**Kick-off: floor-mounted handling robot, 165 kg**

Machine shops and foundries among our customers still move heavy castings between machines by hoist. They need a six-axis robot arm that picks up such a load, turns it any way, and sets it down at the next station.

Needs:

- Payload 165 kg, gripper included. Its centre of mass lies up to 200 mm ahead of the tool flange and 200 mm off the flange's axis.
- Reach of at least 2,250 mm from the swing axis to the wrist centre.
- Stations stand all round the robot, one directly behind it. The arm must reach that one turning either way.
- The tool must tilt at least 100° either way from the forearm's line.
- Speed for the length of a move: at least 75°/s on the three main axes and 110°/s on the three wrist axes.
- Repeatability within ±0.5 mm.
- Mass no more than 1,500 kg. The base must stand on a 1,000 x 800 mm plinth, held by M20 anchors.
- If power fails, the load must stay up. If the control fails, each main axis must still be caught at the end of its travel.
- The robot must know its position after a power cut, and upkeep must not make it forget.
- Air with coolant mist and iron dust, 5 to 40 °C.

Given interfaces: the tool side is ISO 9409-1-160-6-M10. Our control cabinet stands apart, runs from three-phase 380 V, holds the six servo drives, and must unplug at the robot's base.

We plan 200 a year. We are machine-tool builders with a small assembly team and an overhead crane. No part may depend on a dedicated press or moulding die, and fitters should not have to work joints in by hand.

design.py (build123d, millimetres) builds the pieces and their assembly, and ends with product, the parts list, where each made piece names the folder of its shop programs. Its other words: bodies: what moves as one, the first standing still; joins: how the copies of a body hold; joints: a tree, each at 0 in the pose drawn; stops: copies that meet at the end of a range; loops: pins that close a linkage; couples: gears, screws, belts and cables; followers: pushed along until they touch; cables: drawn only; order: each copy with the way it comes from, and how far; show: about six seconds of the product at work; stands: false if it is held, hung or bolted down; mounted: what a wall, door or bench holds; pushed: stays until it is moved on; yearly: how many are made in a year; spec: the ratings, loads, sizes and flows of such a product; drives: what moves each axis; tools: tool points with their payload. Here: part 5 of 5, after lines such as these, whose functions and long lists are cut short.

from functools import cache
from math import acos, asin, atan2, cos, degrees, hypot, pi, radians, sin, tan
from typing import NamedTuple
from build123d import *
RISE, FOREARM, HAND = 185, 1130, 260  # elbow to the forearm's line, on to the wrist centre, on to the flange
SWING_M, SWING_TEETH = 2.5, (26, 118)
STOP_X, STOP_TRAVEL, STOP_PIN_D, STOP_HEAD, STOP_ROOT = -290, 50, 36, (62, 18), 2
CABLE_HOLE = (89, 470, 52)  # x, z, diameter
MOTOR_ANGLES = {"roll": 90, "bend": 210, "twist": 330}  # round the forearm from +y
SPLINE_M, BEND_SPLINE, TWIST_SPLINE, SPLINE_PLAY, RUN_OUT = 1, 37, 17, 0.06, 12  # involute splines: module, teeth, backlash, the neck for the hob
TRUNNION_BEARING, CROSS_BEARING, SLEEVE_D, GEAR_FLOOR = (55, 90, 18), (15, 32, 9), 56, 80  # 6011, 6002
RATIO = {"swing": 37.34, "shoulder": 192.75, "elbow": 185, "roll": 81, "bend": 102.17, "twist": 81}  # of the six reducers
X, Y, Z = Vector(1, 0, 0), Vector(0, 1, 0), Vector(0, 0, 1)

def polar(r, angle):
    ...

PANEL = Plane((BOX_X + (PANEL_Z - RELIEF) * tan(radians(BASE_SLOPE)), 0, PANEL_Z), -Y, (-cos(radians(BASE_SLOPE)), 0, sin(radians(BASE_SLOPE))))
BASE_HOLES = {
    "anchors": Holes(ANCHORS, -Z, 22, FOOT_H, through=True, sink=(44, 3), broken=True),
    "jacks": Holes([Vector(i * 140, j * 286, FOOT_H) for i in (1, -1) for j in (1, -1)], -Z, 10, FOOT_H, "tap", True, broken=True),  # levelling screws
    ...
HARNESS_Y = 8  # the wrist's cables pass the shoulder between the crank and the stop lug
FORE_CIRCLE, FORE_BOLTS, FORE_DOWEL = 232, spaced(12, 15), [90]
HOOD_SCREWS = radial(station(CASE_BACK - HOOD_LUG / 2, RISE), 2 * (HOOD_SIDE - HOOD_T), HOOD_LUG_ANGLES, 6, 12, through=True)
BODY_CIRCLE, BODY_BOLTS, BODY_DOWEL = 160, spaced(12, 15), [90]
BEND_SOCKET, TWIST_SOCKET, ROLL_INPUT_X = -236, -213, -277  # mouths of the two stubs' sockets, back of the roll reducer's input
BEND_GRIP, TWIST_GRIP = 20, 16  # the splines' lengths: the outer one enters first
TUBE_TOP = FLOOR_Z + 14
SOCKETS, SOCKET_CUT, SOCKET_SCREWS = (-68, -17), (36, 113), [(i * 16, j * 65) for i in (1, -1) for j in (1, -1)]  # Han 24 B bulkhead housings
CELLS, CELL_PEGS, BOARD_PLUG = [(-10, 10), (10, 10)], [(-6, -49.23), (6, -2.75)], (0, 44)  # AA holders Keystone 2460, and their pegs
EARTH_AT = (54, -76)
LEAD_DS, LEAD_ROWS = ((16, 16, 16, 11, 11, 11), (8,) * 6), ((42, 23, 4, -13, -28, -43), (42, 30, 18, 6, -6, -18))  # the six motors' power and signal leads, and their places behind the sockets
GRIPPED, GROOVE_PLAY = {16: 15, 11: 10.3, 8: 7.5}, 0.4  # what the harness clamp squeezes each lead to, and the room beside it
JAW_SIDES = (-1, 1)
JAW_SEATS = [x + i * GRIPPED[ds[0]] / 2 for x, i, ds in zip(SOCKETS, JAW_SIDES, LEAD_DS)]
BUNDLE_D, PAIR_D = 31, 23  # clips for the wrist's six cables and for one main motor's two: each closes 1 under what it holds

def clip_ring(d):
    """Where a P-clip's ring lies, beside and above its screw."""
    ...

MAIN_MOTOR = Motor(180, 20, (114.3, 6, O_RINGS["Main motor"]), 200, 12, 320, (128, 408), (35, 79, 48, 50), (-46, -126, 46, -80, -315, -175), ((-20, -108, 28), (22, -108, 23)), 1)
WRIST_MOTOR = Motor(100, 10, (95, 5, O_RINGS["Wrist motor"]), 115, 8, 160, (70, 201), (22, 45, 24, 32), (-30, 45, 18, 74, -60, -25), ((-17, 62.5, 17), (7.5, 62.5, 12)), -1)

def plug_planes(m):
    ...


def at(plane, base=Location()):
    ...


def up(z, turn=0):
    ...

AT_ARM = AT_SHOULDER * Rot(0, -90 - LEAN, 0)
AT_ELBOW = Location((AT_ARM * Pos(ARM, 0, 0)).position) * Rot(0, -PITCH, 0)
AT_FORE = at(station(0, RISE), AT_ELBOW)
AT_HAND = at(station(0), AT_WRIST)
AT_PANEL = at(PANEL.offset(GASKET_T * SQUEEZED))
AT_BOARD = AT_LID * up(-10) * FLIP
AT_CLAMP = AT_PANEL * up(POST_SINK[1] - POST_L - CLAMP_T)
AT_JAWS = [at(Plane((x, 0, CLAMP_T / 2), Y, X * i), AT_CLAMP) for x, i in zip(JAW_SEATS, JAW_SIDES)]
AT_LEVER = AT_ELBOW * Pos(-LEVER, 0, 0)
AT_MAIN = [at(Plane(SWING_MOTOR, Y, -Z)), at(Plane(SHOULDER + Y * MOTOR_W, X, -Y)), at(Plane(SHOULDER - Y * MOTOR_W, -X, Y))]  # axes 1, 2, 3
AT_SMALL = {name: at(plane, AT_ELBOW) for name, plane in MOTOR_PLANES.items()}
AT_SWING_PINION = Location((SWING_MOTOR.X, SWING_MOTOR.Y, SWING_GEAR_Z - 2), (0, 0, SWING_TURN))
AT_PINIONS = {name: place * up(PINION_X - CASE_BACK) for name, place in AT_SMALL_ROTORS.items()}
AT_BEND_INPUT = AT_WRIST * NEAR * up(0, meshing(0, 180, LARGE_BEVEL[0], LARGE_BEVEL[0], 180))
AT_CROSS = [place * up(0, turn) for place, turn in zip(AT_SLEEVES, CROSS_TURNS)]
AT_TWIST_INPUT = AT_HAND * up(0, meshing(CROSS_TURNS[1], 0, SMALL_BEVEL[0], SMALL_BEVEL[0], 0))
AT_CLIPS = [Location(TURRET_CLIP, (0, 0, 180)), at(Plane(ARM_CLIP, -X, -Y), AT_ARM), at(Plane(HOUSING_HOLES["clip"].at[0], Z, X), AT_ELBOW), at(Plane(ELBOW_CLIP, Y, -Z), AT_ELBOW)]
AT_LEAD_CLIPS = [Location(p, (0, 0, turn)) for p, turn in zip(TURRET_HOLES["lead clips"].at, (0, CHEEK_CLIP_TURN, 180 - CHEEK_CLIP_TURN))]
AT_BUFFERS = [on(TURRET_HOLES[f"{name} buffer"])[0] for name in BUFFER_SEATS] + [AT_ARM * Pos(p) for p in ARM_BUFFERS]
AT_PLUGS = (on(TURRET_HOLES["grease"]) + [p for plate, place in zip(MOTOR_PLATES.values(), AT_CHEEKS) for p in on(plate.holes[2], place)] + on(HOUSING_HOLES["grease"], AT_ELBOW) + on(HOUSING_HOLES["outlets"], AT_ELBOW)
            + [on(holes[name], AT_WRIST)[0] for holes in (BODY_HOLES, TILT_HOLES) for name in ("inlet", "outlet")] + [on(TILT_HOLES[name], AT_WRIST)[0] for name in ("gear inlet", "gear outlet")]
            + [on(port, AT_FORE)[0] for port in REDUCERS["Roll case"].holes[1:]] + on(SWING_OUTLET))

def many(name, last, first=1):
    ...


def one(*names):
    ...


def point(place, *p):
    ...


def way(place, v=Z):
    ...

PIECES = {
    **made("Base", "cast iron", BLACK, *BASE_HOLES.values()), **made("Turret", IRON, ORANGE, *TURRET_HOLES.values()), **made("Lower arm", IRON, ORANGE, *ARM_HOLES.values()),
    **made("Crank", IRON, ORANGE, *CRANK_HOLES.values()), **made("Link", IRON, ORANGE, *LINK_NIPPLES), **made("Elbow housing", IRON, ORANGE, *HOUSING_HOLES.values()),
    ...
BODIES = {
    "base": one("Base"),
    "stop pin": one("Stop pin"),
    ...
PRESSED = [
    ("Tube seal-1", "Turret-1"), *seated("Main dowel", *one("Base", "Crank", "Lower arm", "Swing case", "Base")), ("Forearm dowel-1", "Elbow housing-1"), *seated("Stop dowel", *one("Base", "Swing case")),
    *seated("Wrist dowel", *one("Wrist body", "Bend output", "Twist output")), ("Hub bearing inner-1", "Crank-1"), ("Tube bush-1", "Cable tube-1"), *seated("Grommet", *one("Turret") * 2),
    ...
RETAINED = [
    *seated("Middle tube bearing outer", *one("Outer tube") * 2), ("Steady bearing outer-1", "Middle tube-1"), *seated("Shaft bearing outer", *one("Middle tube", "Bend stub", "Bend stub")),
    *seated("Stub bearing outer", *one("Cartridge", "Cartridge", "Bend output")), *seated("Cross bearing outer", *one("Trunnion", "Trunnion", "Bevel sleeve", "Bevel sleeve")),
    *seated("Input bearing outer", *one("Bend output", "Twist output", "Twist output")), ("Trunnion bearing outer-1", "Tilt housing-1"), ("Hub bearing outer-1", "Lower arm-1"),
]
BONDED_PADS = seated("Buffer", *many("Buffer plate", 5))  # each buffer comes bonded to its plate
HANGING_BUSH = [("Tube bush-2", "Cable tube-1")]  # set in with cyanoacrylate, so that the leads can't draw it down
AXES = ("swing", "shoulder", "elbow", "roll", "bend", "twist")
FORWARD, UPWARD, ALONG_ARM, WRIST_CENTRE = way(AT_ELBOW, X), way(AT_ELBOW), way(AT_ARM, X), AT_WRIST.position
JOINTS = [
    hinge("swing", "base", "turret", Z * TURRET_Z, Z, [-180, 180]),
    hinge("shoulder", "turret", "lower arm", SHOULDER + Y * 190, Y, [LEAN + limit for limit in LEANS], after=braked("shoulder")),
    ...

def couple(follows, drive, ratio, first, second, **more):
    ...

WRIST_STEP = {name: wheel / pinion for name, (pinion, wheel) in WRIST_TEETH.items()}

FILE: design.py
COUPLES = [
    couple("centre gear", "swing", -RATIO["swing"], "Swing input-1", "Swing output-1", unit=True),
    couple("swing rotor", "centre gear", -SWING_TEETH[1] / SWING_TEETH[0], "Swing pinion-1", "Centre gear-1"),
    couple("shoulder rotor", "shoulder", RATIO["shoulder"], "Shoulder input-1", "Shoulder output-1", unit=True),
    couple("elbow rotor", "crank", RATIO["elbow"], "Elbow input-1", "Elbow output-1", unit=True),
    couple("roll shaft", "roll", RATIO["roll"], "Roll input-1", "Roll output-1", unit=True),
    couple("roll rotor", "roll shaft", -WRIST_STEP["roll"], "Roll pinion-1", "Roll wheel-1"),
    couple("bend input", "bend", -RATIO["bend"], "Bend input-1", "Bend output-1", unit=True),
    couple("bend stub", "bend input", 1 / RATIO["bend"] - 1, "Bend bevel pinion-1", "Bend bevel wheel-1"),
    couple("bend rotor", "bend shaft", -WRIST_STEP["bend"], "Bend pinion-1", "Bend wheel-1"),
    couple("twist input", "twist", RATIO["twist"], "Twist input-1", "Twist output-1", unit=True),
    couple("cross shaft 2", "twist input", -1, "Twist bevel-3", "Twist bevel-4"),
    couple("cross gear", "cross shaft 2", -1, "Cross gear-1", "Cross gear-2"),
    couple("twist stub", "cross shaft 1", 1, "Twist bevel-1", "Twist bevel-2"),
    couple("twist rotor", "twist shaft", -WRIST_STEP["twist"], "Twist pinion-1", "Twist wheel-1"),
]

# The first loop is the link's upper pin. The bend and twist trains pass through the axes before them, so that their motors turn with those axes too;
LOOPS = [
    {"between": ["link", "upper arm"], "at": AT_LEVER.position, "axis": Y},
    {"between": ["bend shaft", "bend stub"], "at": point(AT_HAND, SPLINE_M * BEND_SPLINE / 2, 0, BEND_SOCKET + BEND_GRIP / 2), "axis": FORWARD},
    {"between": ["twist shaft", "twist stub"], "at": point(AT_HAND, SPLINE_M * TWIST_SPLINE / 2, 0, TWIST_SOCKET + TWIST_GRIP / 2), "axis": FORWARD},
    {"between": ["cross shaft 1", "cross gear"], "at": point(AT_CROSS[0], 7.5, 0, GEAR_FLOOR + 8), "axis": Y},
]

# Rated: the lesser of the reducer's rating and motor torque x ratio x efficiency (0.8 for a reducer, 0.75 with the gears before it). Peak: at the current limit, which spares the reducer.
# Axis 6 is held lower still, for its bevel train: 22 N m there at the peak. The main motors give their rated torque to 2000 rpm, and the top speeds for the length of a move.
DRIVES = [
    {"joint": "swing", "by": ["Main stator-1", "Main rotor-1"], "rated": 4400, "peak": 12000, "speed": 95, "brake": True},
    {"joint": "shoulder", "by": ["Main stator-2", "Main rotor-2"], "rated": 4900, "peak": 11000, "speed": 89, "brake": True},
    {"joint": "elbow", "by": ["Main stator-3", "Main rotor-3"], "rated": 3724, "peak": 9310, "speed": 89, "brake": True, "with": "shoulder"},
    {"joint": "roll", "by": ["Wrist stator-1", "Wrist rotor-1"], "rated": 1000, "peak": 2500, "speed": 130, "brake": True},
    {"joint": "bend", "by": ["Wrist stator-2", "Wrist rotor-2"], "rated": 1000, "peak": 2900, "speed": 130, "brake": True, "with": "roll"},
    {"joint": "twist", "by": ["Wrist stator-3", "Wrist rotor-3"], "rated": 490, "peak": 1450, "speed": 200, "brake": True, "with": "bend"},  # it turns with roll as well
]


def put(copies, towards=None, travel=0, **more):
    return {"put": copies if isinstance(copies, list) else [copies], **({"from": towards, "travel": travel} if towards else {}), **more}


def group(name, *steps):
    return {"group": name, "steps": list(steps)}


def rings(name, k=1):
    return [f"{name} inner-{k}", f"{name} outer-{k}"]


def unit(name, k=1):
    return [f"{name} {part}-{k}" for part in ("case", "output", "input")]


def stretched(name, k=1):
    """An O-ring goes over its spigot into the groove."""
    return put(f"{name} O-ring-{k}", in_place="opened")


def sideways(name, angles, travel):
    """Screws round the forearm's line that come in from the side, and then go back into their holes."""
    return [put(f"{name}-{k}", path=[FORWARD * travel, way(AT_FORE, Vector(*polar(200, a)))]) for k, a in enumerate(angles, 1)]


def cross_shaft(k, sleeve, *more):
    """A sleeve with its two bearings, shaft and bevel."""
    return group(f"cross shaft {k}", put(sleeve), *more, put(rings("Cross bearing", 2 * k - 1), -Y, 20), put(f"Cross shaft-{k}", Y, 90), put(f"Cross spacer-{k}", Y, 60), put(rings("Cross bearing", 2 * k), Y, 40),
                 put(f"Twist shim-{k + 1}", -Y, 40), put(f"Bevel key-{k + 1}", way(AT_CROSS[k - 1], X), 20), put(f"Twist bevel-{k + 1}", -Y, 40), put(f"End washer-{k + 1}", -Y, 20), put(f"End screw-{k + 1}", -Y, 25))


def buffer(k, *onward):
    return put([f"Buffer plate-{k}", f"Buffer-{k}"], path=[way(AT_BUFFERS[k - 1]) * 40, *onward])


OUTWARD = PANEL.z_dir
ORDER = [
    group("battery lid", put("Battery lid-1"), put(many("Board spacer", 4), -OUTWARD, 30), put("Battery board-1", -OUTWARD, 30), put(many("Board screw", 4), -OUTWARD, 20)),
    group("panel", put("Connector plate-1"), put(one("Power socket", "Signal socket"), OUTWARD, 60), put(many("Socket screw", 8), OUTWARD, 40), put("Earth screw-1", -OUTWARD, 30), put("Earth nut-1", OUTWARD, 25),
          put(many("Clamp post", 2), -OUTWARD, 60), put("Clamp block-1", -OUTWARD, 30), put(many("Clamp screw", 2), -OUTWARD, 40),
          *(put(copies, way(jaw), 30) for k, jaw in enumerate(AT_JAWS, 1) for copies in (f"Clamp jaw-{k}", many("Jaw screw", 2 * k, 2 * k - 1)))),
    group("swing unit", put(unit("Swing")), stretched("Swing"), put("Grease plug-20", -Y, 80), put("Centre gear-1", Z, 30), put(many("Centre gear screw", 6), Z, 40)),
    group("cable tube", put("Cable tube-1"), stretched("Tube")),
    group("base", put("Base-1"), put("Main dowel-1", Z, 30), put(["Stop dowel-1", "Main dowel-5"], Z, 60), put("Stop pin-1", Z, 40), put("Stop guide-1", Z, 100), put(many("Guide screw", 4), Z, 55), put("Base earth screw-1", -Z, 280)),
    group("swing", put("Turret-1"), put("Tube seal-1", -Z, 100), put("@swing unit", -Z, 80), put(many("Turret screw", 20), -Z, 50), put(["Stop dowel-2", "Main dowel-4"], -Z, 90), put("Stop dog-1", -Z, 70), put(many("Dog screw", 3), -Z, 60), put("@base", -Z, 100),
          put(many("Base screw", 12), -Z, 320), put("@cable tube", -Z, 490), put(many("Tube screw", 4), -Z, 270), put("Tube bush-2", -Z, 270)),
    put("@swing"), put("Tube bush-1", Z, 30), put(many("Grease plug", 2), Z, 30), put(one("Harness clip") + many("Lead clip", 3), Z, 30), put(one("Clip screw") + many("Clip screw", 7, 5), Z, 50),
    buffer(1, Z * 150), buffer(2, X * 120, Z * 350), buffer(3, Z * 450), put("Grommet-1", -Y, 50), put("Grommet-2", Y, 50),
    *(group(f"{name} unit", put(unit(name.title())), stretched(ring), put(f"Output O-ring-{k}", inward, 20)) for k, name, ring, inward in ((1, "elbow", "Plate", Y), (2, "shoulder", "Shoulder", -Y))),
    *(group(f"main motor {k}", put([f"Main stator-{k}", f"Main rotor-{k}"]), stretched("Main motor", k)) for k in (2, 3)),
    group("lower arm", put("Lower arm-1"), put("Harness clip-2", path=[-Y * 60, way(AT_ARM) * -25, -Y * 60, -ALONG_ARM * 820]), put("Clip screw-2", -Y, 320), put("Name plate-1", -Y, 20), put(many("Name plate screw", 4), -Y, 20),
          put("Arm cap-1", -Y, 20), put("Arm cap screw-1", -Y, 40), put(rings("Hub bearing"), -Y, 60), put("Crank-1", path=[Y * 55, -ALONG_ARM * 450]), put("Lower pin-1", -Y, 130), put(many("Pin flange screw", 4), -Y, 30),
          buffer(4, way(AT_ARM) * 60, Y * 250), buffer(5, Y * 250)),
    put("@lower arm", Z, 480),
    *(step for k, name, out, dowel, plate, screws, motor, plugs in ((1, "elbow", -Y, 2, "Motor", (20, 1), 3, 3), (2, "shoulder", Y, 3, "Shoulder", (44, 21), 2, 5)) for step in (
        put(f"Main dowel-{dowel}", out, 130), put(f"@{name} unit", out, 130), put(many("Output screw", 12 * k, 12 * k - 11), out, 150), put(f"{plate} plate-1", out, 90),
        put(many("Plate screw", *screws), out, 140), put(many("Grease plug", plugs + 1, plugs), out, 20), put(f"@main motor {motor}", out, 100), put(many("Main motor screw", 4 * motor, 4 * motor - 3), out, 440))),
    group("link", put("Link-1"), put("Grease nipple-1", -ALONG_ARM, 20), put("Grease nipple-2", ALONG_ARM, 20),
          *(put(copies, -Y if k % 2 else Y, 40) for k in range(1, 5) for copies in [f"Link spacer-{k // 2}"] * (1 - k % 2) + [rings("Link bearing", k), f"Link seal-{k}"])),
    put("@link", path=[Y * 70, way(AT_ARM) * 300]), put("Lower pin cap-1", Y, 30), put("Lower pin screw-1", Y, 50),
    group("forearm", put("Forearm-1"), stretched("Forearm"), put("Outer tube-1", FORWARD, 850), put(rings("Outer tube bearing"), -FORWARD, 50), put("Bearing retainer-1", -FORWARD, 40), put(many("Retainer screw", 4), -FORWARD, 40),
          put("Roll wheel key-1", path=[Y * 4.5, -FORWARD * 40]), put("Roll input key-1", path=[Y * 10, FORWARD * 60]), put("Roll wheel-1", -FORWARD, 40), put("Wheel set screw-1", -Y, 120),
          group("middle tube", put("Middle tube-1"), put(rings("Middle tube bearing", 2), FORWARD, 60)),
          put("@middle tube", FORWARD, 900), put(rings("Middle tube bearing"), -FORWARD, 50), put("Bend wheel key-1", Y, 20), put("Bend wheel-1", -FORWARD, 40), put("Wheel set screw-2", -Y, 70),
          group("inner shaft", put("Inner shaft-1"), put(rings("Steady bearing"), FORWARD, 50)),
          put("@inner shaft", FORWARD, 970), put(rings("Shaft bearing"), -FORWARD, 50), put("Twist wheel key-1", Y, 20), put("Twist wheel-1", -FORWARD, 40), put("Wheel set screw-3", -Y, 70),
          put(unit("Roll"), FORWARD, 100), put(many("Roll screw", 12), FORWARD, 90), *(put(f"Grease plug-{k}", way(AT_PLUGS[k - 1]), 40) for k in (18, 19))),
    group("cartridge", put("Cartridge-1"), stretched("Cartridge"), put(rings("Stub bearing", 1), -FORWARD, 40), put(rings("Stub bearing", 2), FORWARD, 30), put("Bend stub-1", -FORWARD, 160),
          put("Bend shim-1", FORWARD, 40), put("Bend bevel key-1", Y, 40), put("Bend bevel pinion-1", FORWARD, 40), put("Bevel set screw-1", -Y, 30),
          put(rings("Shaft bearing", 2), -FORWARD, 70), put("Twist stub-1", -FORWARD, 230), put("Stub spacer-1", FORWARD, 170), put(rings("Shaft bearing", 3), FORWARD, 40), put("Twist shim-1", FORWARD, 40), put("Bevel key-1", path=[Y * 6, FORWARD * 40]),
          put("Twist bevel-1", FORWARD, 40), put("End washer-1", FORWARD, 20), put("End screw-1", FORWARD, 25)),
    group("wrist body", put("Wrist body-1"), put("@cartridge", -FORWARD, 200), put(many("Cartridge screw", 4), -FORWARD, 80), put("Wrist dowel-1", -FORWARD, 70), put("Grease plug-12", UPWARD, 50), put("Grease plug-13", -UPWARD, 50)),
    cross_shaft(1, "Trunnion-1", stretched("Trunnion")), cross_shaft(2, "Bevel sleeve-1"),
    group("bend unit", put(unit("Bend")), put("Wrist dowel-2", Y, 60), put("Bend output O-ring-1", Y, 20), stretched("Bend case"), put(rings("Stub bearing", 3), Y, 60), put(rings("Input bearing"), -Y, 40), put("Input cap-1", -Y, 20),
          put("Bend shim-2", Y, 40), put("Bend bevel key-2", path=[way(AT_BEND_INPUT, X) * 7, Y * 40]), put("Bend bevel wheel-1", Y, 40), put("Bend washer-1", Y, 30), put("Bend end screw-1", Y, 40)),
    group("twist unit", put(unit("Twist")), stretched("Twist"), put(rings("Input bearing", 2), -FORWARD, 60), put(rings("Input bearing", 3), FORWARD, 40), put("Input cap-2", FORWARD, 20),
          put("Twist shim-4", -FORWARD, 40), put("Bevel key-4", path=[way(AT_TWIST_INPUT, X) * 8, -FORWARD * 40]), put("Twist bevel-4", -FORWARD, 40), put("End washer-4", -FORWARD, 20), put("End screw-4", -FORWARD, 25), put("Wrist dowel-3", FORWARD, 25)),
    group("wrist ring", put("Wrist ring-1"), put("Wrist seal-1", -Y, 20)),
    *(group(f"{n} motor", put([f"Wrist stator-{k}", f"Wrist rotor-{k}"]), stretched("Wrist motor", k),
            group(f"{n} pinion", put(f"{n.title()} pinion-1"), put(rings("Pinion bearing", k), FORWARD, 20)), put(f"@{n} pinion", FORWARD, 60), put(f"Pinion set screw-{k}", way(AT_PINIONS[n], -X), 30)) for k, n in enumerate(MOTOR_ANGLES, 1)),
    group("upper arm", put("Elbow housing-1"), put("Harness clip-3", path=[FORWARD * 20, -UPWARD * 100]), put("Clip screw-3", path=[FORWARD * 25, -UPWARD * 100]),
          put("Harness clip-4", -UPWARD, 40), put("Clip screw-4", -UPWARD, 60), put(many("Pinion pin", 3), -FORWARD, 160),
          put("Forearm dowel-1", FORWARD, 30), put("@forearm", FORWARD, 130), *sideways("Forearm screw", FORE_BOLTS, 50), put(many("Grease plug", 8, 7), UPWARD, 30), put(many("Grease plug", 11, 9), -FORWARD, 30),
          put("@wrist body", FORWARD, 70), *sideways("Wrist body screw", BODY_BOLTS, 45), put("Tilt housing-1", FORWARD, 220), put(["Grease plug-14", "Grease plug-16"], UPWARD, 60), put(["Grease plug-15", "Grease plug-17"], -UPWARD, 60),
          put("@cross shaft 1", Y, 110), put(many("Trunnion screw", 4), Y, 70), put(rings("Trunnion bearing"), Y, 60),
          put("@cross shaft 2", Y, 110), put(many("Sleeve screw", 4), Y, 50),
          *(step for k in (1, 2) for step in (put(f"Cross gear key-{k}", path=[way(AT_CROSS[k - 1], X) * 8, Y * 40]), put(f"Cross gear-{k}", Y, 40), put(f"End washer-{k + 4}", Y, 20), put(f"End screw-{k + 4}", Y, 30))),
          put("Cover gasket-1", Y, 20), put("Gear cover-1", Y, 20), put(many("Cover screw", 8), Y, 25), put("@bend unit", -Y, 100), put("@wrist ring", -Y, 30), put(many("Ring screw", 12), -Y, 50), put("Wrist cap-1", -Y, 20),
          put(many("Wrist cap screw", 9), -Y, 100), put("@twist unit", FORWARD, 100), put(many("Twist screw", 12), FORWARD, 60), put("Tool flange-1", FORWARD, 30), put(many("Flange screw", 8), FORWARD, 50),
          *(put(f"@{n} motor", -FORWARD, 110) for n in MOTOR_ANGLES), put(many("Wrist motor screw", 12), -FORWARD, 220), put(many("Post stud", 3), -FORWARD, 220), put(many("Hood post", 3), -FORWARD, 220)),
    put("@upper arm", ALONG_ARM, 300), put("Elbow shaft-1", -Y, 320),
    *(put(copies, out, 80) for k, out in ((1, -Y), (2, Y)) for copies in (f"Shaft cap-{k}", f"Elbow spacer-{k}", f"Elbow seal-{k}", rings("Elbow bearing", k), f"Elbow shim-{k}", f"Elbow cap-{k}", many("Elbow cap screw", 6 * k, 6 * k - 5), f"Grease nipple-{k + 2}")),
    put("Upper pin bush-1", Y, 70), put("Upper pin-1", -Y, 130), put("Upper pin screw-1", Y, 70), put("Pin set screw-1", -FORWARD, 50),
    group("swing motor", put(one("Main stator", "Main rotor")), stretched("Main motor"), put("Swing pinion-1", -Z, 70), put("Swing set screw-1", way(AT_SWING_PINION, -X), 30)),
    put("@swing motor", path=[Z * 90, Vector(-400, 0, 0)]), put(many("Main motor screw", 4), Z, 440),
    *(put([f"Main power plug-{k}", f"Main encoder plug-{k}"], way(place), 25) for k, place in enumerate(AT_MAIN, 1)),
    put(many("Wrist power plug", 3) + many("Wrist encoder plug", 3), -FORWARD, 25), put("Hood-1", -FORWARD, 270), put(many("Hood screw", 3), -FORWARD, 25),
    *(put(f"Hood screw-{k}", way(AT_ELBOW, -holes.way), 30) for k, holes in enumerate(HOOD_SCREWS, 4)),
    put("Gasket-1", OUTWARD, 20), put("@panel", OUTWARD, 100), put(many("Panel screw", 6), OUTWARD, 25), put("Lid gasket-1", OUTWARD, 40), put("@battery lid", OUTWARD, 70), put(many("Lid screw", 4), OUTWARD, 40),
]


# The harness. The cabinet's leads plug into the two sockets on the base.
#   Power: six servo drives in the cabinet, from 3 x 380 V 15 kVA behind its 32 A breaker, through the power socket. Motors 1 to 3 take 15 A (39 A peak) by 4 x 4 mm2,
#     motors 4 to 6 take 5 A (15 A peak) by 4 x 1.5 mm2.
#   Earth: each motor's green and yellow core ends on the power socket's frame; 6 mm2 wires join that to the plate's earth screw and on to the base's.
#   Brakes: 24 V 6 A, fused, from the cabinet's safety relays, one output and one pair of cores in its motor's power cable for each brake.
#   Encoders and thermal protectors: 5 V 0.2 A and a serial line from each drive, through the signal socket, by one screened cable to each motor.
#   Back-up: 3.6 V from two primary lithium cells on the battery board, behind diodes and a resistor, by a twelve-core lead to the signal socket, and on in the encoder cables.
#   The stop buttons are on the cabinet and the pendant: their two channels cut the drives and drop the brakes. The robot works behind a guard.
# The twelve leads are robot cable rated for a twist of +/-360 degrees a metre. Across axis 1 each is held at two places only: in the clamp behind the sockets, and in a clip on the turret.
# Between these a metre of it lies loose, greased and unsleeved, in a slack loop in the base and up the cable tube; the loop rises as the leads wind round each other.
# From the turret on, the wrist's six run in one braided sleeve. They cross under the elbow along its axis, where a clip holds them; a bow in the lower arm's hollow gives and takes their slack.
def route(body, place, *points):
    return [[body, point(place, *p), way(place, Vector(v).normalized())] for p, v in points]


def to_plug(body, motor, place, kind):
    end = at(plug_planes(motor)[kind], place) * up(2 * motor.sockets[kind][2])
    return [[body, end.position, -way(end)]]


LOOP_BOTTOMS = (((-85, 38, 40), (-70, 66, 38), (-65, -56, 56), (-110, -16, 62), (-85, -6, 60), (-110, 6, 52)),
                ((-55, -42, 60), (-45, 20, 42), (-65, -48, 34), (-105, -18, 44), (-105, 4, 38), (-165, -34, 38)))  # where each lead's loop hangs in the base


def through_base(kind, axis, dx, dy, onward=Z):
    """From a socket's back through the clamp, round its slack loop and up the cable tube."""
    x = JAW_SEATS[kind] - JAW_SIDES[kind] * GRIPPED[LEAD_DS[kind][axis]] / 2
    y = LEAD_ROWS[kind][axis]
    return (route("base", AT_PANEL, ((x, y, -17), -Z)) + route("base", AT_CLAMP, ((x, y, 0), -Z)) + route("base", Location(), (LOOP_BOTTOMS[kind][axis], X))
            + route("turret", Location(), ((dx, dy, TUBE_TOP + 4), onward)))


def paired(kind, axis, sense):
    """One of a main motor's two leads, in their clip."""
    y, z = clip_ring(PAIR_D)
    return route("turret", AT_LEAD_CLIPS[axis], ((0, y + (3.9, -7.9)[kind], z), X * sense))


def swing_lead(kind):
    loop = ((((-204, 34, 544), (-0.7, 0.9, -0.25)), ((-228, 84, 556), (-0.25, 0.95, 0.75))), (((-218, 14, 522), (-0.7, 0.65, -0.25)), ((-250, 90, 518), (0, 1, 0.2))))[kind]
    return through_base(kind, 0, -26, (8, -8)[kind], (-0.25, 0, 1)) + paired(kind, 0, -1) + route("turret", Location(), *loop) + to_plug("turret", MAIN_MOTOR, AT_MAIN[0], kind)


def cheek_lead(kind, axis, j):
    x, z, _ = CABLE_HOLE
    dx = (-6, 10)[kind]
    down = (((72, j * 166, 520), (0.1, j * 0.2, -0.9)), ((84, j * 166, 522), (0.05, j * 0.55, -1)))[kind]
    return (through_base(kind, axis, dx, j * (26 + 10 * kind), (0.08, j * 0.08, 1)) + paired(kind, axis, j)
            + route("turret", Location(), down, ((x + dx, j * 220, z), (0.25, j, -0.15)), ((x + 62 + dx, j * 296, z + 62 - 10 * kind), (0.6, j * 0.15, 0.8)), ((255 + 2 * dx, j * 305, 668), (0.5, j * 0.25, 0.8)))
            + to_plug("turret", MAIN_MOTOR, AT_MAIN[axis], kind))


def strand(middle, offset):
    """One cable of a bundle: it keeps its place beside the bundle's middle through every bend."""
    points = []
    for (_, _, before), (body, p, along) in zip(middle[:1] + middle, middle):
        offset -= (before + along) * (offset.dot(along) / (1 + before.dot(along)))
        points.append([body, p + offset, along])
    return points


def clipped(body, k, sense):
    return [[body, point(AT_CLIPS[k], 0, *clip_ring(BUNDLE_D)), way(AT_CLIPS[k], X * sense)]]


BUNDLE = (clipped("turret", 0, -1) + route("turret", Location(), ((262, HARNESS_Y, 680), Z)) + route("lower arm", AT_ARM, ((190, HARNESS_Y, -45), X)) + clipped("lower arm", 1, -1)
          + route("lower arm", AT_ARM, ((650, 45, -62), (0.5, -1, -0.2)), ((745, -30, -72), X), ((830, 15, -55), (0.7, 0.7, 0.3)), ((945, 68, -4), (1, 0, 0.45))) + clipped("upper arm", 3, -1)
          + route("upper arm", AT_ELBOW, ((-64, -58, -88), (-1, 0, 0.2)), ((-165, -32, -42), (-0.75, 0.35, 0.55))) + clipped("upper arm", 2, 1))


def wrist_lead(kind, k, name):
    u, v = polar((6.6, 12)[kind], 150 + 120 * k + 60 * kind)  # its place in the bundle
    behind = {  # the motors' caps, to the two upper plugs
        "roll": [((-244, -20 - 11 * kind, 135), (-0.2, -0.1, 1)), ((-250, -44 - 8 * kind, 226 + 24 * kind), (0.35, -0.4, 0.8))],
        "bend": [],
        "twist": [((-253, (26, 40)[kind], (125, 110)[kind]), (-0.25, 0.55, 0.85)), ((-258, (72, 100)[kind], (178, 158)[kind]), (0.3, 0.65, 0.7)), ((-215, (94, 116)[kind], (202, 190)[kind]), X)],
    }[name]
    return through_base(kind, 3 + k, 24 - v, u) + strand(BUNDLE, Vector(0, u, v)) + route("upper arm", AT_ELBOW, *behind) + to_plug("upper arm", WRIST_MOTOR, AT_SMALL[name], kind)


def cable(d, points, finish="black rubber"):
    return {"d": d, "finish": finish, "through": points}


def motor_cable(d, points):
    cores = {16: "4 x 4 mm2 and a brake pair", 11: "4 x 1.5 mm2 and a brake pair", 8: "twisted pairs for an encoder"}[d]
    return {"bought": f"screened PUR robot cable, torsion-rated +/-360 deg/m, {cores}", **cable(d, points)}


CABLES = [
    *(motor_cable(d, points) for kind in (0, 1) for d, points in zip(LEAD_DS[kind], (swing_lead(kind), cheek_lead(kind, 1, 1), cheek_lead(kind, 2, -1)))),
    *(motor_cable(LEAD_DS[kind][3 + k], wrist_lead(kind, k, name)) for kind in (0, 1) for k, name in enumerate(MOTOR_ANGLES)),
    cable(6, route("base", AT_BOARD, ((*BOARD_PLUG, 1.6), Z)) + route("base", AT_PANEL, ((54, 50, -120), -Z), ((48, 2, -170), -Y), ((34, -46, -120), (-0.2, 0, 1)), ((SOCKETS[1] + 14, -46, -17), Z))),  # its loop lets the lid come off
    cable(5, route("base", AT_PANEL, ((SOCKETS[0] + 14, -46, -17), -Z), ((0, -68, -40), X), ((*EARTH_AT, -6), Z)), "yellow plastic"),
    cable(5, route("base", AT_PANEL, ((EARTH_AT[0] + 3, EARTH_AT[1], -6), -Z)) + route("base", Location(), ((-355, -88, 135), Z), (BASE_HOLES["earth"].at[0] - Z * 6, Z)), "yellow plastic"),  # its bow lets the plate come off
]

product = {
    "name": "Six-axis handling robot, 165 kg",
    "yearly": 200,
    "pieces": PIECES,
    "bodies": BODIES,
    "joins": [[a, b, "press"] for a, b in PRESSED] + [[a, b, "glue"] for a, b in RETAINED + BONDED_PADS + HANGING_BUSH],
    "joints": JOINTS,
    "loops": LOOPS,
    "couples": COUPLES,
    "followers": [{"joint": "stop pin", "between": ["Stop pin-1", "Stop dog-1"], "pushed": True}],
    "stops": [{"joint": "stop pin", "at": j * STOP_TRAVEL, "between": ["Stop pin-1", "Stop guide-1"]} for j in (1, -1)],
    "drives": DRIVES,
    "tools": [{"on": "Tool flange-1", "at": point(AT_HAND, 0, 0, HAND), "payload_kg": 165}],
    "cables": CABLES,
    "order": ORDER,
    "show": [{"move": dict(zip(AXES, pose)), "seconds": seconds} for pose, seconds in (
        ((-50, 70, -30, 0, 65, 0), 1.4), ((-50, 85, -35, 0, 55, 90), 0.8), ((-50, 30, -20, 0, 95, 90), 1), ((70, 30, -20, 180, -60, -180), 1.8), ((0, 0, 0, 0, 0, 0), 1.6))],
    "stands": False,
    "mounted": ["Base-1"],
    "spec": {"grams": 1300000, "volts": 380, "mates": [["Tool flange-1", "PCD 160"]]},
}
